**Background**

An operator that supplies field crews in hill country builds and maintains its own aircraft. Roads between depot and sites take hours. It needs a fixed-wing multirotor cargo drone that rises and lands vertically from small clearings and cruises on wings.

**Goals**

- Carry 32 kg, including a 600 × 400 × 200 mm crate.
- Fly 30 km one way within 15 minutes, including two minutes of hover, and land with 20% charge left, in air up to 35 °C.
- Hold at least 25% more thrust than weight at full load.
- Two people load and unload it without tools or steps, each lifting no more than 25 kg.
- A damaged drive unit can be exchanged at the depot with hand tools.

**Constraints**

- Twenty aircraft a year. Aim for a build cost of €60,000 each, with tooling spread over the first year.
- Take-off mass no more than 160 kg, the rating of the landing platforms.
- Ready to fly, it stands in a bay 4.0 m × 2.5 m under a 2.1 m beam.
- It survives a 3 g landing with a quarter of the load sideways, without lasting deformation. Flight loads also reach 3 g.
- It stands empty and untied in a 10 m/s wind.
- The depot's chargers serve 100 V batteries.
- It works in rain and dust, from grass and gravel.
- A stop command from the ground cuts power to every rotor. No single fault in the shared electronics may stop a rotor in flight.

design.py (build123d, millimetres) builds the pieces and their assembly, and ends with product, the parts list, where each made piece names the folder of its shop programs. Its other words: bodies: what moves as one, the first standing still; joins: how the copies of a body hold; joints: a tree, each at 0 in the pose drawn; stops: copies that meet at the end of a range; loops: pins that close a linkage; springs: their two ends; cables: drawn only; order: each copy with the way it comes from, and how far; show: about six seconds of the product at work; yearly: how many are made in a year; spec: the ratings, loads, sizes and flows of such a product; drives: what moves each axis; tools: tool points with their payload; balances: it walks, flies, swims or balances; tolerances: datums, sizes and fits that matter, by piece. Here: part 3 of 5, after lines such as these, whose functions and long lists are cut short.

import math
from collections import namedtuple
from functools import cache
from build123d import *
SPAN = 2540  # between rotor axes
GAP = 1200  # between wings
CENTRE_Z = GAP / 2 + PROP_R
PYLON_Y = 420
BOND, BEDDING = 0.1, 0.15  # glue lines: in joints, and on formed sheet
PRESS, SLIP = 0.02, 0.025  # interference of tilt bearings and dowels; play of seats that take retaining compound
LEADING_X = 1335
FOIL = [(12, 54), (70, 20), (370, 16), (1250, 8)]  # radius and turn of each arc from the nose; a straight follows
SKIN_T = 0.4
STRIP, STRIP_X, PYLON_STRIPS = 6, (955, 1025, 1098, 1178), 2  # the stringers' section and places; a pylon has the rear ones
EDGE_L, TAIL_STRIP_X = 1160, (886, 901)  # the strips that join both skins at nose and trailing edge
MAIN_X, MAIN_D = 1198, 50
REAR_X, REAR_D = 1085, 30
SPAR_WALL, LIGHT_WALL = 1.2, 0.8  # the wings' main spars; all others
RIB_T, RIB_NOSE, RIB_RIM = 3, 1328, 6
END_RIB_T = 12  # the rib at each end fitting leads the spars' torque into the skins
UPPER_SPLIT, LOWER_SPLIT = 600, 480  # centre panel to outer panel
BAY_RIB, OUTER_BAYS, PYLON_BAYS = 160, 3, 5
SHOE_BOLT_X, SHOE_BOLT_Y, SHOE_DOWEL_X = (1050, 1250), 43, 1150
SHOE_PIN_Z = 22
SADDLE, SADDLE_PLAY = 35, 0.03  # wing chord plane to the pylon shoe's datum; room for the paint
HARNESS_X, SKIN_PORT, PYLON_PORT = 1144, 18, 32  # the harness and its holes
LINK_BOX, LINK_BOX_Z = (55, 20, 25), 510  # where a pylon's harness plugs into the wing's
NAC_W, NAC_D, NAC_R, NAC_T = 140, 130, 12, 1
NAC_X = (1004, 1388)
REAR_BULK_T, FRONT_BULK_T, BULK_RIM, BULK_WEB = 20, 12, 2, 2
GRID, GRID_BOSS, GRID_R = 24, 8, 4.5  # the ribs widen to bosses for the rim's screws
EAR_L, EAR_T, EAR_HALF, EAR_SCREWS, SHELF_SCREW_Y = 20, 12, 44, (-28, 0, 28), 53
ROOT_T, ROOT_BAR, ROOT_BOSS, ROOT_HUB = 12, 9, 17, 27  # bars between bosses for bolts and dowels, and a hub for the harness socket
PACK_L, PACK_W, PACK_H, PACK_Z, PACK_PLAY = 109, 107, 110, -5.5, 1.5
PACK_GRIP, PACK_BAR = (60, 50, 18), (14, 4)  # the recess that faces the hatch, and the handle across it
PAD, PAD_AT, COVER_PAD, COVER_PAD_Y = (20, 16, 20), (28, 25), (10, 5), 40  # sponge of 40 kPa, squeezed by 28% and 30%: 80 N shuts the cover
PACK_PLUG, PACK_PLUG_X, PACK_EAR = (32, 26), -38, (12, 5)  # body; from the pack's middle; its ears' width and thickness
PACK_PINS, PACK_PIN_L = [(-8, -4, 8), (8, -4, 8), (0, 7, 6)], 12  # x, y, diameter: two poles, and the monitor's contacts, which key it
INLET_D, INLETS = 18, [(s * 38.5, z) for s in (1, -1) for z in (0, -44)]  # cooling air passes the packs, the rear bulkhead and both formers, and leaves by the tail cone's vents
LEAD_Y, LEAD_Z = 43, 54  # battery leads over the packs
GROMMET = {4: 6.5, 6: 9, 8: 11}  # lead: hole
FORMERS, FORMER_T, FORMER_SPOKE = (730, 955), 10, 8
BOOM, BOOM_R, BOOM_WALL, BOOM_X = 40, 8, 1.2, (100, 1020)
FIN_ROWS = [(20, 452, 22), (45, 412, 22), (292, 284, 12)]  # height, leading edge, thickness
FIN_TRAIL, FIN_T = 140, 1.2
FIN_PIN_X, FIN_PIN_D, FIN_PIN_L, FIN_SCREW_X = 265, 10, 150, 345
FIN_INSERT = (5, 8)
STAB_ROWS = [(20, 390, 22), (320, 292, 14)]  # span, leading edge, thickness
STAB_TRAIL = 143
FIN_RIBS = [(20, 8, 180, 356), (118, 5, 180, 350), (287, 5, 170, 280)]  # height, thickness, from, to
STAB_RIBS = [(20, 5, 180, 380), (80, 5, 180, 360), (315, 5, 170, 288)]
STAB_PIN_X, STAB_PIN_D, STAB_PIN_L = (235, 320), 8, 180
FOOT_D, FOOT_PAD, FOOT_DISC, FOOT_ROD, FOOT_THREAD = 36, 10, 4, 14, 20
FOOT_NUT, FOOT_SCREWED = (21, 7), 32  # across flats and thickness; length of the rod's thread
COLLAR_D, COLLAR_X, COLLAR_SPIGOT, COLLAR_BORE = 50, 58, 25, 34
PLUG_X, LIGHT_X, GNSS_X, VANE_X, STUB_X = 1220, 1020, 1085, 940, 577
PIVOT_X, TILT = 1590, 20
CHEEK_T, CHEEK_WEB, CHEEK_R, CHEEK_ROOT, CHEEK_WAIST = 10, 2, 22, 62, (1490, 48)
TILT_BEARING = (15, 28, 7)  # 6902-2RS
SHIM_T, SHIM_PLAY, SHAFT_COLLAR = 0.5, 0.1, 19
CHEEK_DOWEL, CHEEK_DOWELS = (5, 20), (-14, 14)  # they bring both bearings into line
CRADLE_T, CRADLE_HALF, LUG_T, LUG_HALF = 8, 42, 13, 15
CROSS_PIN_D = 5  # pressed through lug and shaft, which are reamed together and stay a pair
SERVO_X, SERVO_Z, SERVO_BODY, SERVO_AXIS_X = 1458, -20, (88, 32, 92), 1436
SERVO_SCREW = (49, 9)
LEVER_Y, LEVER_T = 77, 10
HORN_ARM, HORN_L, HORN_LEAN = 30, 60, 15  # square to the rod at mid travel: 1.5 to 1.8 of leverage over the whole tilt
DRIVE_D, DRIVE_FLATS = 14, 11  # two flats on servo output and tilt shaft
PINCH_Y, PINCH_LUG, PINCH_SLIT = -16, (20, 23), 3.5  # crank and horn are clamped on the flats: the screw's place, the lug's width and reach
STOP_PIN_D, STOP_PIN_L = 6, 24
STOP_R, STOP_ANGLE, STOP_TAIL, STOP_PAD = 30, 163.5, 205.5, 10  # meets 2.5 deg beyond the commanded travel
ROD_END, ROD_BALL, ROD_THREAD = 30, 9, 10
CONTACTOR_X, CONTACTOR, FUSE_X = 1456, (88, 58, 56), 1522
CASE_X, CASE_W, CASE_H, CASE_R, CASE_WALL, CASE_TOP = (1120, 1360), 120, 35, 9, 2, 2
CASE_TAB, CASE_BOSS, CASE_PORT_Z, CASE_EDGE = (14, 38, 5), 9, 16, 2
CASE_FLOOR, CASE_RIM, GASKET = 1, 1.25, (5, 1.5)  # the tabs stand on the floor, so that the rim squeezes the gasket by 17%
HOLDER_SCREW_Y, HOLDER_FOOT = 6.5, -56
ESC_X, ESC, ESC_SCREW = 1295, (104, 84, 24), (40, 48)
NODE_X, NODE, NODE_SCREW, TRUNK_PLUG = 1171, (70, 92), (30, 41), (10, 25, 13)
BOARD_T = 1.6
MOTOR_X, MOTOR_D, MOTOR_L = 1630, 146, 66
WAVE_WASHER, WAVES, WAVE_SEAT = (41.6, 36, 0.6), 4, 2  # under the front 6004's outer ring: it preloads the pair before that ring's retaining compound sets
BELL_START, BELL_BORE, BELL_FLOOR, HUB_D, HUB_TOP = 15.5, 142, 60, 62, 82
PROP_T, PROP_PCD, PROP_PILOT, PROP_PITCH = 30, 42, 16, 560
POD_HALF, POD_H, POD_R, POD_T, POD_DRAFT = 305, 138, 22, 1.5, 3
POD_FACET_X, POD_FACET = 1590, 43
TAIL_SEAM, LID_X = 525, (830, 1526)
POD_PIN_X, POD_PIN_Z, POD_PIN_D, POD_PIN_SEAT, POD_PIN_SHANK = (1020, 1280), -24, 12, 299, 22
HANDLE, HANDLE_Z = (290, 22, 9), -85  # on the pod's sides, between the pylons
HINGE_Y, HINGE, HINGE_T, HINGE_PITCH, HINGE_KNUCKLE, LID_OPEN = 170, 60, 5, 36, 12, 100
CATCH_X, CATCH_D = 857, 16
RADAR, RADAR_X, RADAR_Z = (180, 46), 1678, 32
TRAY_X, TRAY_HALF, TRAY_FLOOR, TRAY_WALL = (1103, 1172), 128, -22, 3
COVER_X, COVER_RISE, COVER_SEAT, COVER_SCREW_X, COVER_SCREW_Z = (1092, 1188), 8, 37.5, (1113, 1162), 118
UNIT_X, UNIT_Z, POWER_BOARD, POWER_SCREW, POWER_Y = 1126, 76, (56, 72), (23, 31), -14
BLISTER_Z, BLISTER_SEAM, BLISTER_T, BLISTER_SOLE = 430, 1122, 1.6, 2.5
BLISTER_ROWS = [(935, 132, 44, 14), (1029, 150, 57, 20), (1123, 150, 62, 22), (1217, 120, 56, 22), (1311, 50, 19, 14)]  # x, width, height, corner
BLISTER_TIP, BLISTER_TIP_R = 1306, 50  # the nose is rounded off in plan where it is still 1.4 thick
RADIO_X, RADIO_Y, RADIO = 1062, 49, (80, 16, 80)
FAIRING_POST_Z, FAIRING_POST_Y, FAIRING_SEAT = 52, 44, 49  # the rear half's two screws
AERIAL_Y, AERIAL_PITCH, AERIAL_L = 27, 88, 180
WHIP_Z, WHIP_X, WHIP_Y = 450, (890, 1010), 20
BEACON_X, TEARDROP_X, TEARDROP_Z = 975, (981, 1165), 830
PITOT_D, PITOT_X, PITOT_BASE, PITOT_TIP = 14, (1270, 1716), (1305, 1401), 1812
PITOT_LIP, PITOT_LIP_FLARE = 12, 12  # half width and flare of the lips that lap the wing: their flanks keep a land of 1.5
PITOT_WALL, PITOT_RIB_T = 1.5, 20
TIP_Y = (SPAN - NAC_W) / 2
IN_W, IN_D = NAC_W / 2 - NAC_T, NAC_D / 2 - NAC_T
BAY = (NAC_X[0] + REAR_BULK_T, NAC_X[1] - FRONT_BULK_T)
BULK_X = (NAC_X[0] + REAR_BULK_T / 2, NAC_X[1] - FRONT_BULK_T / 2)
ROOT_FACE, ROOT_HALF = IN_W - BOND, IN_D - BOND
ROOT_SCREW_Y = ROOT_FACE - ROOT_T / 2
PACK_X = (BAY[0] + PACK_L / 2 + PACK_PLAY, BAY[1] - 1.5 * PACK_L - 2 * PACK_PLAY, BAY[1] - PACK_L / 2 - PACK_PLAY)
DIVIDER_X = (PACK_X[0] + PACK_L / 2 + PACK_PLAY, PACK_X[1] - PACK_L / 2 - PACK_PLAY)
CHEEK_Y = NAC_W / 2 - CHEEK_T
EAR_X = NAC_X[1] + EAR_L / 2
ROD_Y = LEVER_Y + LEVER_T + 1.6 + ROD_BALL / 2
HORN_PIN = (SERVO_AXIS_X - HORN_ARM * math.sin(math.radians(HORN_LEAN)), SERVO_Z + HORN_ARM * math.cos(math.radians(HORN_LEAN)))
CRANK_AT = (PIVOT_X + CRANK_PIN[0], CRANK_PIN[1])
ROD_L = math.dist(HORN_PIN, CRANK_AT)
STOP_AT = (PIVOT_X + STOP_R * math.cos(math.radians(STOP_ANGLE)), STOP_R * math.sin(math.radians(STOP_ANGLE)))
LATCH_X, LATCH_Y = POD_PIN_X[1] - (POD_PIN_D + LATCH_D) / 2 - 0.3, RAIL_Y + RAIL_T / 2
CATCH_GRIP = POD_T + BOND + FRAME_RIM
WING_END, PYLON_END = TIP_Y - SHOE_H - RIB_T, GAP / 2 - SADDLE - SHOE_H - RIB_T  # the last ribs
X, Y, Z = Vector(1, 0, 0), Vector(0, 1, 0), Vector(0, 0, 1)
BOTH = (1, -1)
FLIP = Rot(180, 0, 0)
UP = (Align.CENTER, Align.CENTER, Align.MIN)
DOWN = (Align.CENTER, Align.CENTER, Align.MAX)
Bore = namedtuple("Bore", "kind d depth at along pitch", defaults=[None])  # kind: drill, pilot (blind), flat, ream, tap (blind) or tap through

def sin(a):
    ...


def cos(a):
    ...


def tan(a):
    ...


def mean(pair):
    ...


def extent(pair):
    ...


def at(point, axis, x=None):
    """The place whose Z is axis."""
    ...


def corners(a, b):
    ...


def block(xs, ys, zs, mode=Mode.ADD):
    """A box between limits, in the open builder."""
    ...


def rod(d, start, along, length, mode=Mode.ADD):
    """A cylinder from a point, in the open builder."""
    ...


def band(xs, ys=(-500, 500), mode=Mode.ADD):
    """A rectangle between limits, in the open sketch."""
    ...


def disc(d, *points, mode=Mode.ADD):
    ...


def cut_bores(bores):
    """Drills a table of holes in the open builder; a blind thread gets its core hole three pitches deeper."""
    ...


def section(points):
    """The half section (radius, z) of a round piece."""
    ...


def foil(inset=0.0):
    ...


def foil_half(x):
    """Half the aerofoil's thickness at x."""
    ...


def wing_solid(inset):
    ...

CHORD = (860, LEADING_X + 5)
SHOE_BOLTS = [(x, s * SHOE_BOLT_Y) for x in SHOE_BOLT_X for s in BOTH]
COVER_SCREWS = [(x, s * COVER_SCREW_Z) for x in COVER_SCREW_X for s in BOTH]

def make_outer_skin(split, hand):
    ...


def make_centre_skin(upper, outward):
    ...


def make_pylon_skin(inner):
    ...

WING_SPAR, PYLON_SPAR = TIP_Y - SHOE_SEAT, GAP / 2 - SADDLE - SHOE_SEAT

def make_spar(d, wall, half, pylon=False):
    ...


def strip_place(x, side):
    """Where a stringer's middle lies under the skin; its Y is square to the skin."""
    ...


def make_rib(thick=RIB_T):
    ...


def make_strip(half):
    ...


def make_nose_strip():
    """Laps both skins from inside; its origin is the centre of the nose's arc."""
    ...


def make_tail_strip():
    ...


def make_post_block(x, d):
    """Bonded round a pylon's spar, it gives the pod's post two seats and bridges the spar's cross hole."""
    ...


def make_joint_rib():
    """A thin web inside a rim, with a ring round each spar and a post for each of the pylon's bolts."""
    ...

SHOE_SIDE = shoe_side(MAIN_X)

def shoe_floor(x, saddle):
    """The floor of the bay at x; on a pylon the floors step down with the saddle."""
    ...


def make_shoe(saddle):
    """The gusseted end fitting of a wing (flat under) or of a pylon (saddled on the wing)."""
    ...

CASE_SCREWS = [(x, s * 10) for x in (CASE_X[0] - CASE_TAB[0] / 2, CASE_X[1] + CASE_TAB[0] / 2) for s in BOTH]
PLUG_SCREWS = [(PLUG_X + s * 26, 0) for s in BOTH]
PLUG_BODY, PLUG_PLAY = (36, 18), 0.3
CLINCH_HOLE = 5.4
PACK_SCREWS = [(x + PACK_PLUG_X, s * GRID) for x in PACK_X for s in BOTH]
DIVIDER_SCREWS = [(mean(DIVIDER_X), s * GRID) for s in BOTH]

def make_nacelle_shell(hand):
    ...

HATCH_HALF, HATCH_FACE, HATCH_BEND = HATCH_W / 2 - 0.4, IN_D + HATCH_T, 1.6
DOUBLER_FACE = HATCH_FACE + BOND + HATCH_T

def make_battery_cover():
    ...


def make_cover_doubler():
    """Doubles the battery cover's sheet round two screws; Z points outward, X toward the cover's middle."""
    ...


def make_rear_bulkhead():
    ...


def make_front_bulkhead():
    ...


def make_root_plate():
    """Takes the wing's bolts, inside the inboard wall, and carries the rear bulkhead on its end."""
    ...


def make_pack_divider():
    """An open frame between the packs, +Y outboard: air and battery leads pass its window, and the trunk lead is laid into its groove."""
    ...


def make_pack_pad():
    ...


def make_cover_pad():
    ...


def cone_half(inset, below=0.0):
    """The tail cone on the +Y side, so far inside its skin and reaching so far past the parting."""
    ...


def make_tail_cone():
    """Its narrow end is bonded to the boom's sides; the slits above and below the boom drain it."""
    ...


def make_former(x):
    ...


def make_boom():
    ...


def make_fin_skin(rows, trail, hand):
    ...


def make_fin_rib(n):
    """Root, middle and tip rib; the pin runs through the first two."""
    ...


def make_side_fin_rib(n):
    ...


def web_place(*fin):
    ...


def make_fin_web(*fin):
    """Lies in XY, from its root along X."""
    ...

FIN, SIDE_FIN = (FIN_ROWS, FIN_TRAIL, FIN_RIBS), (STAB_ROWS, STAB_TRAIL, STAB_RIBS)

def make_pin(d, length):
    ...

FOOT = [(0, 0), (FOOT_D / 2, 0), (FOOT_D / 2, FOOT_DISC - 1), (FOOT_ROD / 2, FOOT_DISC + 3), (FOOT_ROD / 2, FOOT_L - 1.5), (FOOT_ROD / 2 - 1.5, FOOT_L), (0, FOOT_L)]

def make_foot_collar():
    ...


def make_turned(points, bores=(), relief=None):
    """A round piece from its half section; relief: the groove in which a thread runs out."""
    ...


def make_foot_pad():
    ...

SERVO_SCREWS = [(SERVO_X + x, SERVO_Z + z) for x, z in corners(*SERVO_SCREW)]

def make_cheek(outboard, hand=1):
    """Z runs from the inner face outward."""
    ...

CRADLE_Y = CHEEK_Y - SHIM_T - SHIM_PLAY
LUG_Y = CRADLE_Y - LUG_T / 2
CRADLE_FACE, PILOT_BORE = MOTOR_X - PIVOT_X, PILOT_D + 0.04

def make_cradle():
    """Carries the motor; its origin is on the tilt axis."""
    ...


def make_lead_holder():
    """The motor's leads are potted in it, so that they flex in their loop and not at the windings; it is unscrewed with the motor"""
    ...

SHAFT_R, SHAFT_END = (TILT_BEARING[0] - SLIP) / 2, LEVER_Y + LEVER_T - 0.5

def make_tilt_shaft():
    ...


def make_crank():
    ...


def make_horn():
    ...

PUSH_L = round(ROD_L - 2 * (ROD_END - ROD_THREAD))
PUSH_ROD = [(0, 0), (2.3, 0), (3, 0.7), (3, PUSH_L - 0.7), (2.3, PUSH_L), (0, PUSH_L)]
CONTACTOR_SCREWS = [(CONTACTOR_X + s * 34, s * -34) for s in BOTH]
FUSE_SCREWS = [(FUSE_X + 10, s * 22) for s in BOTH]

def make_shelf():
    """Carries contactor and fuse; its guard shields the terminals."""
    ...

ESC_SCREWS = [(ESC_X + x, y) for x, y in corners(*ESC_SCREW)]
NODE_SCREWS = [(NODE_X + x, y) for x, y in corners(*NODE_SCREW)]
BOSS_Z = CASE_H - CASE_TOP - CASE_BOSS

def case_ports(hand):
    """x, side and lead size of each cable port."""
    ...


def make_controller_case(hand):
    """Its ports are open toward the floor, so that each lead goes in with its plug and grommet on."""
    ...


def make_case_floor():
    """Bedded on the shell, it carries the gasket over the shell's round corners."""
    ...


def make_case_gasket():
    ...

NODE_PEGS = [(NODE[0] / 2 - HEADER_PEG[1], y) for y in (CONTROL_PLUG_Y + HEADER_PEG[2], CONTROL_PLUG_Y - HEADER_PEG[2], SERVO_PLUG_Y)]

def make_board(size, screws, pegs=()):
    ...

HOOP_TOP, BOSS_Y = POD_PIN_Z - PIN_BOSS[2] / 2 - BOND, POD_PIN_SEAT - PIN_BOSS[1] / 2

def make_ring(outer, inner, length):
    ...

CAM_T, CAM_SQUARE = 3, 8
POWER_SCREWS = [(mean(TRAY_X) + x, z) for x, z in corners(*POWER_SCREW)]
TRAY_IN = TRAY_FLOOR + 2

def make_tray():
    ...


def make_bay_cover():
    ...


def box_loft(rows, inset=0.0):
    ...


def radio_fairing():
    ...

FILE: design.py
def make_radio_fairing(front):
    with BuildPart() as half:  # in two prints
        add(radio_fairing())
        if front:
            with BuildPart():  # the sole that it is bonded by
                add(box_loft(BLISTER_ROWS, BLISTER_T / 2))
                add(wing_solid(-BOND - BLISTER_SOLE), mode=Mode.INTERSECT)
                add(wing_solid(-BOND), mode=Mode.SUBTRACT)
                block(CHORD, (-99, 1), (-99, 99), Mode.SUBTRACT)
                rod(SKIN_PORT + 6, (HARNESS_X, 0, 0), Y, 40, Mode.SUBTRACT)
            with BuildSketch(Plane.XZ):
                band((BLISTER_TIP - BLISTER_TIP_R, CHORD[1]))
                disc(2 * BLISTER_TIP_R, (BLISTER_TIP - BLISTER_TIP_R, 0), mode=Mode.SUBTRACT)
            extrude(amount=99, both=True, mode=Mode.SUBTRACT)
        block((BLISTER_SEAM + 0.5, CHORD[1]) if front else (CHORD[0], BLISTER_SEAM), (-99, 99), (-99, 99), Mode.INTERSECT)
    return half.part


def make_fairing_post():
    with BuildPart() as post:
        rod(28, (RADIO_X, 0, 0), Y, foil_half(RADIO_X) + 4)
        rod(12, (RADIO_X, 0, 0), Y, FAIRING_POST_Y)
        rod(2.7, (RADIO_X, FAIRING_POST_Y, 0), -Y, 13.5, Mode.SUBTRACT)
        add(wing_solid(-BOND), mode=Mode.SUBTRACT)
    return post.part


def teardrop(xs, wide, high, inset=0.0):
    """A streamlined blister on the wing's outer side, blunt end forward."""
    with BuildPart() as drop:
        for u, full in ((0, 0.22), (0.25, 0.55), (0.5, 0.85), (0.7, 1), (0.88, 0.86), (1, 0.3)):
            x = xs[0] + inset + u * (extent(xs) - 2 * inset)
            with BuildSketch(Plane(origin=(x, foil_half(x) - 2, 0), x_dir=Y, z_dir=X)):
                Ellipse(high * full + 2 - inset, wide / 2 * full - inset)
        loft()
    return drop.part


def make_teardrop():
    with BuildPart() as fairing:
        add(teardrop(TEARDROP_X, 64, 30))
        add(teardrop(TEARDROP_X, 64, 30, 2), mode=Mode.SUBTRACT)
        add(wing_solid(-BOND), mode=Mode.SUBTRACT)
        block(CHORD, (-99, 5), (-99, 99), Mode.SUBTRACT)
    return fairing.part


BEACON_Y = 34


def make_beacon_base():
    with BuildPart() as base:
        with BuildSketch(Plane.XZ):
            with Locations((BEACON_X, 0)):
                Ellipse(85, 70)
        extrude(amount=-50)
        add(wing_solid(-3), mode=Mode.INTERSECT)
        rod(76, (BEACON_X, 0, 0), Y, BEACON_Y)
        rod(66, (BEACON_X, 0, 0), Y, BEACON_Y - 3, Mode.SUBTRACT)
        rod(24, (BEACON_X + 6, 0, 0), Y, BEACON_Y, Mode.SUBTRACT)
        add(wing_solid(-BOND), mode=Mode.SUBTRACT)
    return base.part


def make_whip_foot():
    with BuildPart() as foot:
        with BuildSketch(Plane.XZ):
            SlotCenterPoint((mean(WHIP_X), 0), (WHIP_X[0], 0), 28)
            band((WHIP_X[0], CHORD[1]), mode=Mode.INTERSECT)
        extrude(amount=-WHIP_Y - 11)
        block((WHIP_X[0] + 8, WHIP_X[1]), (0, WHIP_Y + 8), (-10, 10), Mode.SUBTRACT)
        rod(8.2, (WHIP_X[0], WHIP_Y, 0), X, 9, Mode.SUBTRACT)
        add(wing_solid(-BOND), mode=Mode.SUBTRACT)
    return foot.part


PITOT_RIB_BORES = [Bore("drill", PITOT_D + 0.25, LEADING_X - PITOT_X[0], (PITOT_X[0], 0, 0), X)]


def make_pitot_rib():
    """Takes the air-data boom's root inside the wing's nose."""
    with BuildPart() as rib:
        with BuildSketch():
            add(foil(SKIN_T + BOND))
            band((PITOT_X[0], LEADING_X - 6), mode=Mode.INTERSECT)
        extrude(amount=PITOT_RIB_T / 2, both=True)
        cut_bores(PITOT_RIB_BORES)
    return rib.part


def make_pitot_base():
    with BuildPart() as base:
        with Locations(at((PITOT_BASE[0], 0, 0), X)):
            Cone(26, PITOT_D / 2 + 2.5, extent(PITOT_BASE), align=UP)
        for s in BOTH:
            split(bisect_by=Plane((PITOT_BASE[0], 0, s * PITOT_LIP), z_dir=(-sin(PITOT_LIP_FLARE), 0, s * cos(PITOT_LIP_FLARE))), keep=Keep.BOTTOM)
        rod(PITOT_D + 0.2, (PITOT_BASE[0], 0, 0), X, extent(PITOT_BASE), Mode.SUBTRACT)
        add(wing_solid(-BOND), mode=Mode.SUBTRACT)
    return base.part


# ================================================================ bought parts
HEADS = {"ISO4762": {3: (5.5, 3, 2.5), 4: (7, 4, 3), 5: (8.5, 5, 4), 6: (10, 6, 5), 8: (13, 8, 6)},
         "ISO7380": {3: (5.7, 1.65, 2), 4: (7.6, 2.2, 2.5), 5: (9.5, 2.75, 3), 6: (10.5, 3.3, 4)},
         "TAPPING": {2.9: (5.5, 2.4, 2), 3.5: (6.6, 2.9, 2.5)}}  # diameter, height, key


@cache
def make_screw(standard, d, length):
    across, high, key = HEADS[standard][d]
    crown = [(across / 2, high - 0.1 * d), (across / 2 - 0.1 * d, high)] if standard == "ISO4762" else [(across / 2, 0.25 * high), (0.42 * across, 0.65 * high), (0.7 * key, high)]
    point = [(0.35, -length), (d / 2, 0.8 * d - length)] if standard == "TAPPING" else [(0.4 * d, -length), (d / 2, 0.1 * d - length)]
    with BuildPart() as screw:
        revolve(section([(0, -length), *point, (d / 2, 0), (across / 2, 0), *crown, (0, high)]), Axis.Z)
        with BuildSketch(Plane.XY.offset(high)):
            RegularPolygon(key / 2, 6, major_radius=False)
        extrude(amount=-0.55 * high, mode=Mode.SUBTRACT)
    return screw.part


def make_dowel(d, length):
    return make_turned([(0, 0), (0.4 * d, 0), (d / 2, 0.1 * d), (d / 2, length - 0.1 * d), (0.4 * d, length), (0, length)])


def make_nut(d, across, thick):
    with BuildPart() as nut:
        with BuildSketch():
            RegularPolygon(across / 2, 6, major_radius=False)
            Circle(d / 2, mode=Mode.SUBTRACT)
        extrude(amount=thick)
    return nut.part


def make_grommet(d, wall):
    groove, lip = GROMMET[d] / 2, GROMMET[d] / 2 + 1.2
    return make_turned([(d / 2 + 0.1, 1.2), (lip - 0.4, 1.2), (lip, 0), (groove, 0), (groove, -wall), (lip, -wall), (lip - 0.4, -wall - 1.2), (d / 2 + 0.1, -wall - 1.2)])


def make_port_grommet(d):
    """Fills a port of the controller case down to the gasket; its origin is on the lead's axis at the wall's outer face, Y toward the case's top."""
    half, foot = GROMMET[d] / 2, CASE_RIM - CASE_PORT_Z
    with BuildPart() as grommet:
        block((-half - 1.2, half + 1.2), (foot, half + 1.2), (-CASE_WALL - 1.2, 1.2))
        block((-2 * half, 2 * half), (foot, 2 * half), (-CASE_WALL, 0), Mode.SUBTRACT)
        block((-half, half), (foot, half), (-CASE_WALL, 0))
        Cylinder(d / 2 + 0.1, 4 * CASE_WALL, mode=Mode.SUBTRACT)
    return grommet.part


def make_vent_plug():
    """Its mesh, which sheds rain, isn't drawn"""
    outer = INLET_D / 2 - 0.05
    return make_turned([(outer - 1, -1.5), (outer + 1, -1.5), (outer + 1, 0), (outer, 0), (outer, BULK_WEB + 1), (outer - 1, BULK_WEB + 1)])


def make_link_box():
    """Bedded on a pylon's skin."""
    long, high, wide = LINK_BOX
    skin = foil_half(HARNESS_X)
    with BuildPart() as box:
        block((HARNESS_X - long / 2, HARNESS_X + long / 2), (skin - 5, skin + high), (-wide / 2, wide / 2))
        fillet(box.edges(), 2)
        add(wing_solid(-BOND), mode=Mode.SUBTRACT)
    return box.part


def make_handle():
    """A strap that lies flat until it is lifted; Z stands off the pod's side."""
    long, wide, high = HANDLE
    with BuildPart() as handle:
        with BuildSketch():
            SlotOverall(long, wide)
        extrude(amount=high)
        block((40 - long / 2, long / 2 - 40), (-wide, wide), (0, high - 3), Mode.SUBTRACT)
        for s in BOTH:
            rod(5.5, (s * extent(POD_PIN_X) / 2, 0, 0), Z, high, Mode.SUBTRACT)
            rod(11, (s * extent(POD_PIN_X) / 2, 0, high / 2), Z, high, Mode.SUBTRACT)
    return handle.part


def make_clinch_nut():
    return make_turned([(2, -0.9), (CLINCH_HOLE / 2, -0.9), (CLINCH_HOLE / 2, 0), (3.95, 0), (3.95, 2), (2, 2)])


def make_bearing_ring(size, inner):
    bore, outer, wide = size
    race, lip = bore / 2 + 0.16 * (outer - bore), outer / 2 - 0.13 * (outer - bore)
    if inner:
        return make_ring(2 * race, bore, wide)
    return make_turned([(race + 0.1, 0.3), (lip, 0.3), (lip, 0), (outer / 2, 0), (outer / 2, wide), (lip, wide), (lip, wide - 0.3), (race + 0.1, wide - 0.3)])


def make_wave_washer():
    """Drawn 0.2 into the ring that it presses on."""
    outer, inner, thick = WAVE_WASHER
    rise = (WAVE_SEAT + 0.2 - thick) / 2
    rims = [Edge.make_spline([(d / 2 * cos(a), d / 2 * sin(a), rise + rise * cos(WAVES * a)) for a in range(0, 360, 9)], periodic=True) for d in (inner, outer)]
    with BuildPart() as washer:
        extrude(Face.make_surface_from_curves(*rims), amount=thick, dir=Z)
    return washer.part


def make_rod_end():
    """The ball's bore runs along Y, the shank points to -Z."""
    with BuildPart() as body:
        rod(18, (0, -3.375, 0), Y, 6.75)
        rod(10, (0, 0, -ROD_END), Z, ROD_END - 7.7)
        with BuildSketch(Plane.XY.offset(-ROD_END)):
            RegularPolygon(5.5, 6, major_radius=False)
        extrude(amount=5)
        rod(6, (0, 0, -ROD_END), Z, 12, Mode.SUBTRACT)
        Sphere(6.38, rotation=(90, 0, 0), mode=Mode.SUBTRACT)
    return body.part


def make_rod_ball():
    with BuildPart() as ball:
        Sphere(6.35)
        Box(20, 20, ROD_BALL, mode=Mode.INTERSECT)
        Hole(3)
    return ball.part


SERVO_FLANGE, SERVO_TOP = 3, LEVER_Y - NAC_W / 2 - 0.5


def make_servo_case():
    """Z runs out from the cheek's face."""
    long, wide, deep = SERVO_BODY
    with BuildPart() as case:
        with BuildSketch(Plane.XY.offset(-deep)):
            RectangleRounded(long, wide, 4.2)
        extrude(amount=deep + SERVO_TOP)
        with BuildSketch():
            RectangleRounded(long + 19, wide - 2, 3)
            disc(4.4, *corners(*SERVO_SCREW), mode=Mode.SUBTRACT)
        extrude(amount=SERVO_FLANGE)
        rod(18.1, (SERVO_AXIS_X - SERVO_X, 0, SERVO_TOP), -Z, 15, Mode.SUBTRACT)
    return case.part


def make_servo_output():
    top = SHAFT_END - NAC_W / 2
    with BuildPart() as output:
        rod(DRIVE_D, (0, 0, 0), Z, top)
        Box(DRIVE_FLATS, 20, 60, mode=Mode.INTERSECT)
        rod(18, (0, 0, SERVO_TOP + 0.5), -Z, 15.4)
        rod(5, (0, 0, top), -Z, 14, Mode.SUBTRACT)
    return output.part


def make_box(size, radius=3):
    with BuildPart() as box:
        Box(*size)
        fillet(box.edges(), radius)
    return box.part


PACK_TOP = PACK_Z + PACK_H / 2


def make_battery_pack():
    long, wide, deep = PACK_GRIP
    with BuildPart() as pack:
        add(make_box((PACK_L, PACK_W, PACK_H)))
        with BuildSketch(Plane.XY.offset(-PACK_H / 2)):
            RectangleRounded(long, wide, 8)
        extrude(amount=deep, mode=Mode.SUBTRACT)
        block((-long / 2, long / 2), (-PACK_BAR[0] / 2, PACK_BAR[0] / 2), (-PACK_H / 2, PACK_BAR[1] - PACK_H / 2))
        for x, y, d in PACK_PINS:
            rod(d, (PACK_PLUG_X + x, y, PACK_H / 2), -Z, PACK_PIN_L + 2, Mode.SUBTRACT)
    return pack.part


def make_pack_plug():
    """Screwed under the shell; the pack is pushed up onto its floating, sprung pins."""
    with BuildPart() as plug:
        Box(*PACK_PLUG, IN_D - PACK_TOP - 1, align=DOWN)
        with BuildSketch():
            SlotCenterToCenter(2 * GRID, PACK_EAR[0], rotation=90)
            disc(4, (0, GRID), (0, -GRID), mode=Mode.SUBTRACT)
        extrude(amount=-PACK_EAR[1])
        for x, y, d in PACK_PINS:
            rod(d + 2 * PRESS, (x, y, 0), -Z, IN_D - PACK_TOP + PACK_PIN_L)
    return plug.part


def make_trunk_plug():
    """Stands on the shell; the board's header meets it as the controller case goes on."""
    with BuildPart() as plug:
        Box(*TRUNK_PLUG, align=UP)
        rod(GROMMET[8] - 0.2, (0, 0, 0), -Z, 3)
    return plug.part


def make_controller():
    """In the case's frame: its base lies against the case's top."""
    floor = CASE_H - CASE_TOP
    with BuildPart() as unit:
        block((ESC_X - ESC[0] / 2, ESC_X + ESC[0] / 2), (-ESC[1] / 2, ESC[1] / 2), (floor - ESC[2], floor))
        fillet(unit.edges().filter_by(Axis.Z), 3)
        for x, y in ESC_SCREWS:
            block((x - 5, x + 5), (0, y + math.copysign(4, y)), (BOSS_Z - 2, BOSS_Z))
            rod(3.3, (x, y, 0), Z, CASE_H, Mode.SUBTRACT)
    return unit.part


def make_contactor():
    long, wide, high = CONTACTOR
    with BuildPart() as contactor:
        Box(long, wide, high, align=UP)
        fillet(contactor.edges().filter_by(Axis.X).group_by(Axis.Z)[-1], 6)
        for x, y in CONTACTOR_SCREWS:
            block((x - CONTACTOR_X - 7, x - CONTACTOR_X + 7), (0, y + math.copysign(5, y)), (0, 3))
            rod(4.5, (x - CONTACTOR_X, y, 0), Z, 3, Mode.SUBTRACT)
        for s in BOTH:  # terminal studs
            rod(12, (s * long / 2, 0, high - 14), s * X, 8)
    return contactor.part


def make_fuse():
    with BuildPart() as fuse:
        block((-10, 4), (-30, 30), (0, 30))
        fillet(fuse.edges().filter_by(Axis.X).group_by(Axis.Z)[-1], 4)
        block((-10, 16), (-30, 30), (0, 3))
        for x, y in FUSE_SCREWS:
            rod(4.5, (x - FUSE_X, y, 0), Z, 3, Mode.SUBTRACT)
    return fuse.part


def make_arming_socket():
    with BuildPart() as socket:
        with BuildSketch():
            SlotOverall(64, PLUG_BODY[1] + 6)
            disc(4.5, *[(x - PLUG_X, y) for x, y in PLUG_SCREWS], mode=Mode.SUBTRACT)
        extrude(amount=3)
        Box(*PLUG_BODY, 13, align=DOWN)
        with Locations((0, 0, 3)):
            Box(PLUG_BODY[0] - 6, PLUG_BODY[1] - 6, 12, align=DOWN, mode=Mode.SUBTRACT)
    return socket.part


def make_arming_plug():
    with BuildPart() as plug:
        with BuildSketch(Plane.XZ):
            with Locations((0, 16)):
                RectangleRounded(76, 16, 6)
                SlotOverall(50, 6, mode=Mode.SUBTRACT)
            band((-PLUG_BODY[0] / 2, PLUG_BODY[0] / 2), (3, 10))
        extrude(amount=PLUG_BODY[1] / 2, both=True)
        with Locations((0, 0, 3)):
            Box(PLUG_BODY[0] - 5.96, PLUG_BODY[1] - 5.96, 11, align=DOWN)
    return plug.part


def make_dome(d, high):
    with BuildPart() as dome:
        Cylinder(d / 2, high, align=UP)
        fillet(dome.edges().sort_by(Axis.Z)[-1], min(0.4 * d, 0.7 * high))
    return dome.part


def make_gnss_aerial():
    with BuildPart() as aerial:
        with BuildSketch():
            Ellipse(48, 24)
        with BuildSketch(Plane.XY.offset(26)):
            with Locations((8, 0)):
                Ellipse(24, 15)
        loft()
    return aerial.part


def cone_edge(x):
    """The tail cone's outer edge at x."""
    return max(v.Z for v in (cone_half(0) & Edge.make_line((x, 0.01, 0), (x, 0.01, NAC_D))).vertices())


def make_cone_fitting(x, high, vane):
    """A stub aerial, or a flow vane on its stalk, bedded on the tail cone; the vane's pivot isn't drawn"""
    z = cone_edge(x)
    with BuildPart() as fitting:
        rod(18, (x, 0, z - 4), Z, 9)
        rod(7, (x, 0, z), Z, high)
        if vane:
            rod(12, (x + 8, 0, z + high), -X, 30)
            block((x - 95, x - 15), (-1.5, 1.5), (z + high - 5, z + high + 16))
        for side in (cone_half(-BEDDING, 0.01), FLIP * cone_half(-BEDDING, 0.01)):
            add(side, mode=Mode.SUBTRACT)
    return fitting.part


def make_aerial(d, length):
    return make_turned([(0, -12), (4, -12), (4, 0), (d / 2, 0), (d / 2, length - 3), (d / 2 - 3, length), (0, length)])


HINGE_AXIS = HINGE_KNUCKLE / 2


def make_hinge_leaf(moving):
    """The pin runs along Y; the fixed leaf, toward +X, has the stop."""
    side, span = (-1, (7.2, HINGE / 2)) if moving else (1, (-HINGE / 2, 7))
    with BuildPart() as leaf:
        block((side * (HINGE_AXIS + 0.3), side * HINGE / 2), (-HINGE / 2, HINGE / 2), (0, HINGE_T))
        block((0, side * HINGE / 4), span, (0, HINGE_T))
        rod(HINGE_KNUCKLE, (0, span[0], HINGE_AXIS), Y, extent(span))
        if moving:
            rod(6.04, (0, span[0], HINGE_AXIS), Y, extent(span), Mode.SUBTRACT)
        else:
            rod(6, (0, 0, HINGE_AXIS), Y, HINGE / 2)
            face = [(r * -cos(LID_OPEN) - (HINGE_AXIS - HINGE_T) * sin(LID_OPEN), HINGE_AXIS + r * sin(LID_OPEN) - (HINGE_AXIS - HINGE_T) * cos(LID_OPEN)) for r in (3, 11)]
            with BuildSketch(Plane.XZ.offset(8)):
                Polygon((10, HINGE_T), *face[::-1], (0, HINGE_T), align=None)
            extrude(amount=-14)
        for s in BOTH:
            rod(5.4, (side * HINGE_PITCH / 2, s * HINGE_PITCH / 2, 0), Z, HINGE_T, Mode.SUBTRACT)
    return leaf.part


def make_catch_plug():
    with BuildPart() as plug:
        revolve(section([(0, -CATCH_GRIP), (5.5, -CATCH_GRIP), (5.5, 0), (7, 0), (7, 4), (0, 4)]), Axis.Z)
        block((-CAM_SQUARE / 2, CAM_SQUARE / 2), (-3.7, 3.7), (-CATCH_GRIP - CAM_T + 0.2, -CATCH_GRIP))
        block((-15, 15), (-3, 3), (3.5, 16))  # wing knob, along the airflow while shut
        rod(4, (0, 0, -CATCH_GRIP - CAM_T), Z, 12, Mode.SUBTRACT)
    return plug.part


CATCH_BODY = [(5.53, 0.2 - CATCH_GRIP), (CATCH_D / 2, 0.2 - CATCH_GRIP), (CATCH_D / 2, 0), (12, 0), (11, 3), (7.1, 3), (7.1, -0.02), (5.53, -0.02)]
HARNESS_SOCKET = [(0, -ROOT_T - 8), (8, -ROOT_T - 8), (8, 0), (10.5, 0), (10.5, 4), (6, 4), (6, 14), (0, 14)]
HARNESS_PLUG = [(6, 4.5), (9, 4.5), (9, 18), (7.5, 20), (5.5, 36), (0, 36), (0, 14), (6, 14)]
PITOT_PROBE = [(0, -20), (PITOT_D / 2 - 1.55, -20), (PITOT_D / 2 - 1.55, 0), (PITOT_D / 2, 0), (PITOT_D / 2, 40), (4, 50), (4, PITOT_TIP - PITOT_X[1] - 5), (1.5, PITOT_TIP - PITOT_X[1]), (0, PITOT_TIP - PITOT_X[1])]
CAMERA = [(0, -10), (6, -10), (6, 0), (10, 0), (10, 8), (6, 12), (0, 12)]
LATCH_SENSOR = [(0, -45), (4, -45), (4, 0), (0, 0)]
AVIONICS_UNIT = (38, 26, 62)
ROOT_DOWEL_L, WASHER_T = 18, 1.6


# ================================================================ where everything sits
CENTRE = Pos(0, 0, CENTRE_Z)
# place and hand: upper far, lower near, upper near, lower far; rotors of one hand lie on a diagonal
NACELLES = [(CENTRE * Pos(0, y * SPAN / 2, z * GAP / 2) * (Pos() if z > 0 else FLIP), y * z) for y, z in ((1, 1), (-1, -1), (-1, 1), (1, -1))]
RIGHT, LEFT = NACELLES[:2], NACELLES[2:]
WINGS = UPPER, LOWER = [CENTRE * Pos(0, 0, s * GAP / 2) * Rot(s * 90, 0, 0) for s in BOTH]
PYLONS = [CENTRE * Pos(0, s * PYLON_Y, 0) * (Pos() if s > 0 else FLIP) for s in BOTH]
HERE = [Pos()]
SIDES = [Pos(), FLIP]


def within(frames, places=HERE):
    return [frame * place for frame in frames for place in places]


def on_nacelles(places=HERE, nacelles=NACELLES):
    """places: a list, or a function of the hand that gives one."""
    return [frame * place for frame, hand in nacelles for place in (places(hand) if callable(places) else places)]


def placed(piece, places):
    return [place * piece for place in places]


def along_span(zs):
    return [Pos(0, 0, s * z) for z in zs for s in BOTH]


def sideways(x, y, z, side):
    """A piece whose Z points out to one side of a nacelle."""
    return at((x, side * y, z), side * Y, X)


# wings and pylons
WING_RIBS = [along_span((BAY_RIB, split - RIB_T / 2 - 0.3, split + RIB_T / 2 + 0.3, *[split + (WING_END - split) * n / OUTER_BAYS for n in range(1, OUTER_BAYS)])) for split in (UPPER_SPLIT, LOWER_SPLIT)]
PYLON_RIBS = along_span([PYLON_END * n / PYLON_BAYS for n in range(1, PYLON_BAYS, 2)])
WING_END_RIBS, PYLON_END_RIBS = (along_span([end - (END_RIB_T - RIB_T) / 2]) for end in (WING_END, PYLON_END))
WING_STRIPS, PYLON_STRIP_PLACES = ([strip_place(x, s) for s in BOTH for x in xs] for xs in (STRIP_X, STRIP_X[:PYLON_STRIPS]))
EDGES = within([UPPER], along_span([(PITOT_RIB_T + EDGE_L) / 2 + 1])) + within([LOWER], along_span([EDGE_L / 2 + 0.25])) + PYLONS
JOINT_RIBS = along_span((PYLON_Y - SHOE_BOLT_Y, PYLON_Y + SHOE_BOLT_Y))
WING_SHOES = [at((0, 0, s * TIP_Y), -s * Z, X) for s in BOTH]
PYLON_SHOES = [at((0, 0, s * (GAP / 2 - SADDLE)), -s * Z, X) for s in BOTH]
SHOES = within(WINGS, WING_SHOES) + within(PYLONS, PYLON_SHOES)
SPAR_WASHER = at((MAIN_X, SHOE_SIDE, SHOE_PIN_Z), Y)
SPAR_SCREW = SPAR_WASHER * Pos(0, 0, WASHER_T)
flange_screws = lambda saddle: [Pos(x, y, shoe_floor(x, saddle)) for x, y in SHOE_BOLTS]
POWER_PLACE = at((mean(TRAY_X), POWER_Y, 0), Y, X)
UNITS = [Pos(UNIT_X, TRAY_IN + AVIONICS_UNIT[1] / 2, s * UNIT_Z) for s in BOTH]
BLISTERS = within([UPPER], along_span([BLISTER_Z]))
WHIP_FEET = within([LOWER], along_span([WHIP_Z]))

# nacelle
OUTER_EDGE = NAC_D / 2
shell_screws = lambda h: ([Pos(x, s * GRID, OUTER_EDGE) for x in BULK_X for s in BOTH] + [sideways(x, NAC_W / 2, s * GRID, h) for x in BULK_X for s in BOTH]
                          + [sideways(BULK_X[1], NAC_W / 2, s * GRID, -h) for s in BOTH])
shell_nuts = lambda h: [at((x, y, IN_D), -Z) for x, y in PLUG_SCREWS] + [at((x, h * IN_W, z), -h * Y) for x, z in CASE_SCREWS]
case_place = lambda h: sideways(0, NAC_W / 2 + CASE_FLOOR, 0, h)
in_case = lambda places: on_nacelles(lambda h: within([case_place(h)], places))
ports = lambda h, size: within([case_place(h)], [at((x, s * CASE_W / 2, CASE_PORT_Z), s * Y, -s * X) for x, s, d in case_ports(h) if d == size])
turned_round = lambda x: lambda h: [Pos() if h > 0 else Pos(2 * x, 0, 0) * Rot(0, 0, 180)]  # one piece serves both hands
on_levers = lambda y, points: on_nacelles(lambda h: [sideways(x, y, z, h) for x, z in points])
lever_place = lambda x, z: on_nacelles(lambda h: [at((x, h * (LEVER_Y + LEVER_T / 2), z), -Y, X)])
CRANKS, HORNS = lever_place(PIVOT_X, 0), within(lever_place(SERVO_AXIS_X, SERVO_Z), [Rot(0, 0, HORN_LEAN)])
either_side = lambda x, y, z=0: [sideways(x, y, z, s) for s in BOTH]
ROD_WAY = (Vector(CRANK_AT[0], 0, CRANK_AT[1]) - Vector(HORN_PIN[0], 0, HORN_PIN[1])).normalized()
along_rod = lambda *spots: on_nacelles(lambda h: [at(Vector(HORN_PIN[0], h * ROD_Y, HORN_PIN[1]) + ROD_WAY * t, ROD_WAY * s, Y.cross(ROD_WAY)) for t, s in spots])
MOTORS = on_nacelles([Pos(MOTOR_X, 0, 0) * Rot(0, 90, 0)])
on_motors = lambda *zs: within(MOTORS, [Pos(0, 0, z) for z in zs])
PROPELLERS = on_motors(HUB_TOP + PROP_T / 2)

# pod
on_pod = lambda *places: within([CENTRE], places)
across_pod = lambda x: at((x, 0, 0), X, Y)
on_latches = lambda z: on_pod(*[Pos(LATCH_X, s * LATCH_Y, z) for s in BOTH])
HINGES = on_pod(*[Pos(LID_X[1], s * HINGE_Y, POD_H) for s in BOTH])
CATCH = CENTRE * Pos(CATCH_X, 0, POD_H)

RADAR_Y = POD_HALF - (RADAR_X - POD_FACET_X) * tan(POD_FACET) - RADAR_Z * tan(POD_DRAFT) / cos(POD_FACET)
FACETS = [Vector(sin(POD_FACET) * cos(POD_DRAFT), s * cos(POD_FACET) * cos(POD_DRAFT), t * sin(POD_DRAFT)) for t in BOTH for s in BOTH]
RADARS = on_pod(*[at(Vector(RADAR_X, math.copysign(RADAR_Y, n.Y), math.copysign(RADAR_Z, n.Z)) + n * BEDDING, n, Z.cross(n)) for n in FACETS])  # two on the nose, two on the tub
POD_PINS = on_pod(*[place for x in POD_PIN_X for place in either_side(x, POD_PIN_SEAT, POD_PIN_Z)])
PIN_BOSSES = on_pod(*[Pos(x, s * BOSS_Y, POD_PIN_Z) for x in POD_PIN_X for s in BOTH])

if __name__ == "__main__":
    upper_right, upper_left, lower_right, lower_left = [make_outer_skin(split, hand) for split in (UPPER_SPLIT, LOWER_SPLIT) for hand in BOTH]
    fin_right, fin_left = [make_fin_skin(FIN_ROWS, FIN_TRAIL, hand) for hand in BOTH]
    assembly = Compound(children=[
        *placed(make_spar(MAIN_D, SPAR_WALL, WING_SPAR), within(WINGS, [Pos(MAIN_X, 0, 0)])),  # Wing main spar
        *placed(make_spar(REAR_D, LIGHT_WALL, WING_SPAR), within(WINGS, [Pos(REAR_X, 0, 0)])),  # Wing rear spar
        *placed(make_spar(MAIN_D, LIGHT_WALL, PYLON_SPAR, True), within(PYLONS, [Pos(MAIN_X, 0, 0)])),  # Pylon main spar
        *placed(make_spar(REAR_D, LIGHT_WALL, PYLON_SPAR, True), within(PYLONS, [Pos(REAR_X, 0, 0)])),  # Pylon rear spar
        *placed(make_rib(), within([UPPER], WING_RIBS[0]) + within([LOWER], WING_RIBS[1]) + within(PYLONS, PYLON_RIBS)),  # Rib
        *placed(make_rib(END_RIB_T), within(WINGS, WING_END_RIBS) + within(PYLONS, PYLON_END_RIBS)),  # End rib
        *placed(make_joint_rib(), within(WINGS, JOINT_RIBS)),  # Joint rib
        *placed(make_strip(WING_END + RIB_T / 2), within(WINGS, WING_STRIPS)),  # Wing stringer
        *placed(make_strip(PYLON_END + RIB_T / 2), within(PYLONS, PYLON_STRIP_PLACES)),  # Pylon stringer
        *placed(make_nose_strip(), within(EDGES, [Pos(LEADING_X - FOIL[0][0], 0, 0)])),  # Nose strip
        *placed(make_tail_strip(), EDGES),  # Trailing edge strip
        *placed(make_post_block(MAIN_X, MAIN_D), within(PYLONS, [Pos(MAIN_X, 0, 0)])),  # Front post block
        *placed(make_post_block(REAR_X, REAR_D), within(PYLONS, [Pos(REAR_X, 0, 0)])),  # Rear post block
        *placed(make_shoe(False), SHOES[:4]),  # Wing end fitting
        *placed(make_shoe(True), SHOES[4:]),  # Pylon end fitting
        *placed(make_ring(12, 6.4, WASHER_T), within(SHOES, [SPAR_WASHER])),  # Spar washer
        *placed(make_screw("ISO4762", 6, 70), within(SHOES, [SPAR_SCREW])),  # Spar screw
        *placed(make_screw("ISO4762", 8, 16), within(SHOES[:4], flange_screws(False))),  # Nacelle screw
        *placed(make_screw("ISO4762", 8, 20), within(SHOES[4:], flange_screws(True))),  # Pylon screw
        *placed(make_centre_skin(True, True), [UPPER]),  # Upper wing top centre skin
        *placed(make_centre_skin(True, False), [UPPER * FLIP]),  # Upper wing bottom centre skin
        *placed(make_centre_skin(False, True), [LOWER]),  # Lower wing bottom centre skin
        *placed(make_centre_skin(False, False), [LOWER * FLIP]),  # Lower wing top centre skin
        *placed(upper_right, within([UPPER], SIDES)),  # Upper outer skin right
        *placed(upper_left, within([UPPER], SIDES)),  # Upper outer skin left
        *placed(lower_right, within([LOWER], SIDES)),  # Lower outer skin right
        *placed(lower_left, within([LOWER], SIDES)),  # Lower outer skin left
        *placed(make_pylon_skin(False), PYLONS),  # Pylon outboard skin
        *placed(make_pylon_skin(True), within(PYLONS, [FLIP])),  # Pylon inboard skin
        *placed(make_link_box(), within(PYLONS, along_span([LINK_BOX_Z]))),  # Link box
        *placed(make_tray(), WINGS),  # Avionics tray
        *placed(make_bay_cover(), WINGS),  # Avionics hatch
        *placed(make_screw("TAPPING", 3.5, 16), within(WINGS, [at((x, COVER_SEAT, z), Y) for x, z in COVER_SCREWS])),  # Hatch screw
        *placed(make_board(POWER_BOARD, POWER_SCREW), within(WINGS, [POWER_PLACE])),  # Power board
        *placed(make_screw("TAPPING", 2.9, 9.5), within(WINGS, [at((x, POWER_Y + BOARD_T, z), Y) for x, z in POWER_SCREWS])),  # Power board screw
        *placed(make_box(AVIONICS_UNIT), within(WINGS, UNITS[:1])),  # Flight computer
        *placed(make_box(AVIONICS_UNIT), within(WINGS, UNITS[1:])),  # Converter
        *placed(make_radio_fairing(False), BLISTERS),  # Radio fairing rear
        *placed(make_radio_fairing(True), BLISTERS),  # Radio fairing front
        *placed(make_fairing_post(), within(BLISTERS, along_span([FAIRING_POST_Z]))),  # Fairing post
        *placed(make_screw("TAPPING", 3.5, 16), within(BLISTERS, [at((RADIO_X, FAIRING_SEAT, s * FAIRING_POST_Z), Y) for s in BOTH])),  # Fairing screw
        *placed(make_box(RADIO), within(BLISTERS, [Pos(RADIO_X, RADIO_Y - RADIO[1] / 2, 0)])),  # Radio
        *placed(make_aerial(20, AERIAL_L), within(BLISTERS, [at((BLISTER_ROWS[0][0], AERIAL_Y, s * AERIAL_PITCH / 2), -X) for s in BOTH])),  # Link aerial
        *placed(make_whip_foot(), WHIP_FEET),  # Whip foot
        *placed(make_aerial(12, AERIAL_L), within(WHIP_FEET, [at((WHIP_X[0], WHIP_Y, 0), -X)])),  # Whip aerial
        *placed(make_teardrop(), [LOWER * Pos(0, 0, TEARDROP_Z) * FLIP]),  # Wing blister
        *placed(make_beacon_base(), [UPPER]),  # Beacon base
        *placed(make_dome(60, 34), [UPPER * at((BEACON_X, BEACON_Y, 0), Y)]),  # Beacon
        *placed(make_pitot_rib(), [UPPER]),  # Air-data boom rib
        *placed(make_pitot_base(), [UPPER]),  # Air-data boom base
        *placed(make_ring(PITOT_D, PITOT_D - 2 * PITOT_WALL, extent(PITOT_X)), [UPPER * at((PITOT_X[0], 0, 0), X)]),  # Air-data boom
        *placed(make_turned(PITOT_PROBE), [UPPER * at((PITOT_X[1], 0, 0), X)]),  # Pitot probe

        *placed(make_nacelle_shell(1), on_nacelles(HERE, RIGHT)),  # Nacelle shell right
        *placed(make_nacelle_shell(-1), on_nacelles(HERE, LEFT)),  # Nacelle shell left
        *placed(make_clinch_nut(), on_nacelles(shell_nuts)),  # Shell clinch nut
        *placed(make_rear_bulkhead(), on_nacelles()),  # Rear bulkhead
        *placed(make_front_bulkhead(), on_nacelles()),  # Front bulkhead
        *placed(make_vent_plug(), on_nacelles([at((NAC_X[1] - BULK_WEB, y, z), X) for y, z in INLETS])),  # Vent plug
        *placed(make_grommet(8, BULK_WEB), on_nacelles([at((NAC_X[1], s * LEAD_Y, LEAD_Z), X) for s in BOTH])),  # Bulkhead grommet
        *placed(make_screw("ISO7380", 4, 10), on_nacelles(shell_screws)),  # Shell screw
        *placed(make_root_plate(), on_nacelles(lambda h: [at((0, -h * ROOT_FACE, 0), h * Y, X)])),  # Root plate
        *placed(make_dowel(8, ROOT_DOWEL_L), on_nacelles(lambda h: [sideways(SHOE_DOWEL_X, ROOT_FACE - ROOT_T, s * SHOE_BOLT_Y, -h) for s in BOTH])),  # Root dowel
        *placed(make_screw("ISO4762", 5, 30), on_nacelles(lambda h: [at((NAC_X[0], -h * ROOT_SCREW_Y, s * SHOE_BOLT_Y), -X) for s in BOTH])),  # Root screw
        *placed(make_turned(HARNESS_SOCKET), on_nacelles(lambda h: [sideways(HARNESS_X, ROOT_FACE, 0, -h)])),  # Harness socket
        *placed(make_turned(HARNESS_PLUG), on_nacelles(lambda h: [sideways(HARNESS_X, ROOT_FACE, 0, -h)])),  # Harness plug
        *placed(make_pack_divider(), on_nacelles(turned_round(mean(DIVIDER_X)))),  # Pack divider
        *placed(make_screw("TAPPING", 3.5, 16), on_nacelles([Pos(x, y, OUTER_EDGE) for x, y in DIVIDER_SCREWS])),  # Divider screw
        *placed(make_pack_pad(), on_nacelles([Pos(x + PAD_AT[0], s * PAD_AT[1], IN_D - PAD[2]) for x in PACK_X for s in BOTH])),  # Pack pad
        *placed(make_pack_plug(), on_nacelles([Pos(x + PACK_PLUG_X, 0, IN_D) for x in PACK_X])),  # Pack plug
        *placed(make_screw("ISO7380", 4, 6), on_nacelles([Pos(x, y, OUTER_EDGE) for x, y in PACK_SCREWS])),  # Pack plug screw
        *placed(make_battery_pack(), on_nacelles([Pos(x, 0, PACK_Z) for x in PACK_X])),  # Battery pack
        *placed(make_battery_cover(), on_nacelles()),  # Battery cover
        *placed(make_cover_doubler(), on_nacelles([at((x, 0, -HATCH_FACE - BOND), -Z, inward) for x, inward in zip(BULK_X, (X, -X))])),  # Cover doubler
        *placed(make_cover_pad(), on_nacelles([Pos(mean(BAY), s * COVER_PAD_Y, -IN_D) for s in BOTH])),  # Cover pad
        *placed(make_screw("ISO7380", 4, 16), on_nacelles([at((x, s * GRID, -DOUBLER_FACE), -Z) for x in BULK_X for s in BOTH])),  # Cover screw
        *placed(make_arming_socket(), on_nacelles([Pos(PLUG_X, 0, OUTER_EDGE)])),  # Arming socket
        *placed(make_arming_plug(), on_nacelles([Pos(PLUG_X, 0, OUTER_EDGE)])),  # Arming plug
        *placed(make_screw("ISO7380", 4, 8), on_nacelles([Pos(x, y, OUTER_EDGE + 3) for x, y in PLUG_SCREWS])),  # Socket screw
        *placed(make_controller_case(1), on_nacelles([case_place(1)], RIGHT)),  # Controller case right
        *placed(make_controller_case(-1), on_nacelles([case_place(-1)], LEFT)),  # Controller case left
        *placed(make_case_floor(), in_case(HERE)),  # Case floor
        *placed(make_case_gasket(), in_case(HERE)),  # Case gasket
        *placed(make_screw("ISO7380", 4, 10), in_case([Pos(x, y, CASE_TAB[2]) for x, y in CASE_SCREWS])),  # Case screw
        *placed(make_controller(), in_case(HERE)),  # Motor controller
        *placed(make_board(NODE, NODE_SCREW, NODE_PEGS), in_case([at((NODE_X, 0, BOSS_Z), -Z, X)])),  # Nacelle board
        *placed(make_screw("ISO4762", 3, 8), in_case([at((x, y, BOSS_Z - t), -Z) for screws, t in ((ESC_SCREWS, 2), (NODE_SCREWS, BOARD_T)) for x, y in screws])),  # Board screw
        *placed(make_port_grommet(4), on_nacelles(lambda h: ports(h, 4))),  # Signal grommet
        *placed(make_port_grommet(6), on_nacelles(lambda h: ports(h, 6))),  # Phase grommet
        *placed(make_port_grommet(8), on_nacelles(lambda h: ports(h, 8))),  # Supply grommet
        *placed(make_trunk_plug(), on_nacelles(lambda h: [sideways(HARNESS_X, NAC_W / 2, 0, h)])),  # Trunk plug
        *placed(make_dome(32, 24), on_nacelles([Pos(LIGHT_X, 0, OUTER_EDGE)])),  # Position light
        *placed(make_gnss_aerial(), on_nacelles([Pos(GNSS_X, 0, OUTER_EDGE)], NACELLES[::2])),  # Satellite aerial
        *placed(make_cone_fitting(VANE_X, 50, True), on_nacelles(HERE, NACELLES[:1])),  # Flow vane
        *placed(make_cone_fitting(STUB_X, 60, False), on_nacelles(HERE, NACELLES[1:2])),  # Stub aerial

        *placed(make_boom(), on_nacelles()),  # Boom
        *placed(make_former(FORMERS[0]), on_nacelles()),  # Rear former
        *placed(make_former(FORMERS[1]), on_nacelles()),  # Front former
        *placed(make_tail_cone(), on_nacelles(SIDES)),  # Tail cone half
        *placed(fin_right, on_nacelles(HERE, RIGHT)),  # Fin skin right outboard
        *placed(fin_left, on_nacelles(HERE, RIGHT)),  # Fin skin left inboard
        *placed(fin_left, on_nacelles(HERE, LEFT)),  # Fin skin left outboard
        *placed(fin_right, on_nacelles(HERE, LEFT)),  # Fin skin right inboard
        *placed(make_fin_rib(0), on_nacelles([Pos(0, 0, FIN_RIBS[0][0])])),  # Fin root rib
        *placed(make_fin_rib(1), on_nacelles([Pos(0, 0, FIN_RIBS[1][0])])),  # Fin middle rib
        *placed(make_fin_rib(2), on_nacelles([Pos(0, 0, FIN_RIBS[2][0])])),  # Fin tip rib
        *placed(make_fin_web(*FIN), on_nacelles([web_place(*FIN)])),  # Fin spar
        *placed(make_pin(FIN_PIN_D, FIN_PIN_L), on_nacelles([Pos(FIN_PIN_X, 0, -BOOM / 2)])),  # Fin pin
        *placed(make_turned([(2, -FIN_INSERT[1]), (FIN_INSERT[0] / 2, -FIN_INSERT[1]), (FIN_INSERT[0] / 2, 0), (2, 0)]), on_nacelles([at((FIN_SCREW_X, 0, BOOM / 2), -Z)])),  # Fin insert
        *placed(make_screw("ISO4762", 4, 10), on_nacelles([at((FIN_SCREW_X, 0, BOOM / 2 - BOOM_WALL), -Z)])),  # Fin screw
        *placed(make_fin_skin(STAB_ROWS, STAB_TRAIL, 1), on_nacelles(either_side(0, 0))),  # Side fin skin right
        *placed(make_fin_skin(STAB_ROWS, STAB_TRAIL, -1), on_nacelles(either_side(0, 0))),  # Side fin skin left
        *placed(make_side_fin_rib(0), on_nacelles(either_side(0, STAB_RIBS[0][0]))),  # Side fin root rib
        *placed(make_side_fin_rib(1), on_nacelles(either_side(0, STAB_RIBS[1][0]))),  # Side fin middle rib
        *placed(make_side_fin_rib(2), on_nacelles(either_side(0, STAB_RIBS[2][0]))),  # Side fin tip rib
        *placed(make_fin_web(*SIDE_FIN), on_nacelles(within(either_side(0, 0), [web_place(*SIDE_FIN)]))),  # Side fin spar
        *placed(make_pin(STAB_PIN_D, STAB_PIN_L), on_nacelles([at((x, -STAB_PIN_L / 2, 0), Y) for x in STAB_PIN_X])),  # Side fin pin
        *placed(make_foot_collar(), on_nacelles([at((COLLAR_X, 0, 0), X, Y)])),  # Foot socket
        *placed(make_turned(FOOT), on_nacelles([at((FOOT_PAD, 0, 0), X)])),  # Foot
        *placed(make_nut(FOOT_ROD, *FOOT_NUT), on_nacelles([at((COLLAR_X, 0, 0), -X)])),  # Foot nut
        *placed(make_foot_pad(), on_nacelles([at((0, 0, 0), X)])),  # Foot pad

        *placed(make_cheek(True, 1), on_nacelles([sideways(0, CHEEK_Y, 0, 1)], RIGHT)),  # Servo cheek right
        *placed(make_cheek(True, -1), on_nacelles([sideways(0, CHEEK_Y, 0, -1)], LEFT)),  # Servo cheek left
        *placed(make_cheek(False), on_nacelles(lambda h: [sideways(0, CHEEK_Y, 0, -h)])),  # Inboard cheek
        *placed(make_screw("ISO7380", 5, 20), on_nacelles(lambda h: [sideways(EAR_X, NAC_W / 2, z, s * h) for s in BOTH for z in EAR_SCREWS])),  # Cheek screw
        *placed(make_dowel(*CHEEK_DOWEL), on_nacelles([sideways(EAR_X, NAC_W / 2 - CHEEK_DOWEL[1], z, s) for s in BOTH for z in CHEEK_DOWELS])),  # Cheek dowel
        *placed(make_bearing_ring(TILT_BEARING, False), on_nacelles(lambda h: [sideways(PIVOT_X, CHEEK_Y, 0, s * h) for s in BOTH])),  # Tilt bearing outer ring
        *placed(make_bearing_ring(TILT_BEARING, True), on_nacelles(lambda h: [sideways(PIVOT_X, CHEEK_Y, 0, s * h) for s in BOTH])),  # Tilt bearing inner ring
        *placed(make_ring(21, TILT_BEARING[0] + 0.1, SHIM_T), on_nacelles(either_side(PIVOT_X, CRADLE_Y))),  # Tilt shim
        *placed(make_cradle(), on_nacelles([Pos(PIVOT_X, 0, 0)])),  # Cradle
        *placed(make_lead_holder(), on_nacelles(lambda h: within([Pos(PIVOT_X, 0, 0)], turned_round(CRADLE_FACE - CRADLE_T / 2)(h)))),  # Lead holder
        *placed(make_screw("ISO4762", 3, 25), on_nacelles([at((MOTOR_X - CRADLE_T / 2, s * HOLDER_SCREW_Y, HOLDER_FOOT), -Z) for s in BOTH])),  # Holder screw
        *placed(make_tilt_shaft(), on_levers(0, [(PIVOT_X, 0)])),  # Tilt shaft
        *placed(make_dowel(CROSS_PIN_D, 2 * LUG_HALF), on_nacelles([Pos(PIVOT_X, s * LUG_Y, -LUG_HALF) for s in BOTH])),  # Cross pin
        *placed(make_crank(), CRANKS),  # Crank
        *placed(make_servo_case(), on_levers(NAC_W / 2, [(SERVO_X, SERVO_Z)])),  # Tilt servo
        *placed(make_servo_output(), on_nacelles(lambda h: [sideways(SERVO_AXIS_X, NAC_W / 2, SERVO_Z, h) * Rot(0, 0, -h * HORN_LEAN)])),  # Servo output
        *placed(make_screw("ISO7380", 4, 12), on_levers(NAC_W / 2 + SERVO_FLANGE, SERVO_SCREWS)),  # Servo screw
        *placed(make_horn(), HORNS),  # Servo horn
        *placed(make_screw("ISO4762", 5, 20), within(CRANKS + HORNS, [at((PINCH_LUG[0] / 2, PINCH_Y, 0), X)])),  # Pinch screw
        *placed(make_ring(15, 5.3, 1), on_levers(LEVER_Y + LEVER_T, [(PIVOT_X, 0), (SERVO_AXIS_X, SERVO_Z)])),  # Lever washer
        *placed(make_screw("ISO7380", 5, 12), on_levers(LEVER_Y + LEVER_T + 1, [(PIVOT_X, 0), (SERVO_AXIS_X, SERVO_Z)])),  # Lever screw
        *placed(make_rod_end(), along_rod((ROD_L, 1), (0, -1))),  # Rod end
        *placed(make_rod_ball(), on_levers(ROD_Y, [CRANK_AT, HORN_PIN])),  # Rod end ball
        *placed(make_ring(12, 6.4, WASHER_T), on_levers(LEVER_Y + LEVER_T, [CRANK_AT, HORN_PIN])),  # Ball washer
        *placed(make_screw("ISO4762", 6, 20), on_levers(ROD_Y + ROD_BALL / 2, [CRANK_AT, HORN_PIN])),  # Link screw
        *placed(make_turned(PUSH_ROD), along_rod(((ROD_L - PUSH_L) / 2, 1))),  # Push rod
        *placed(make_nut(6, 10, 3), along_rod((ROD_L - ROD_END, -1), (ROD_END, 1))),  # Lock nut
        *placed(make_dowel(STOP_PIN_D, STOP_PIN_L), on_levers(CHEEK_Y, [STOP_AT])),  # Stop pin
        *placed(make_ring(STOP_PAD, STOP_PIN_D, STOP_PIN_L - CHEEK_T), on_levers(NAC_W / 2, [STOP_AT])),  # Stop pad
        *placed(make_shelf(), on_nacelles([Pos(0, 0, EAR_HALF)])),  # Contactor shelf
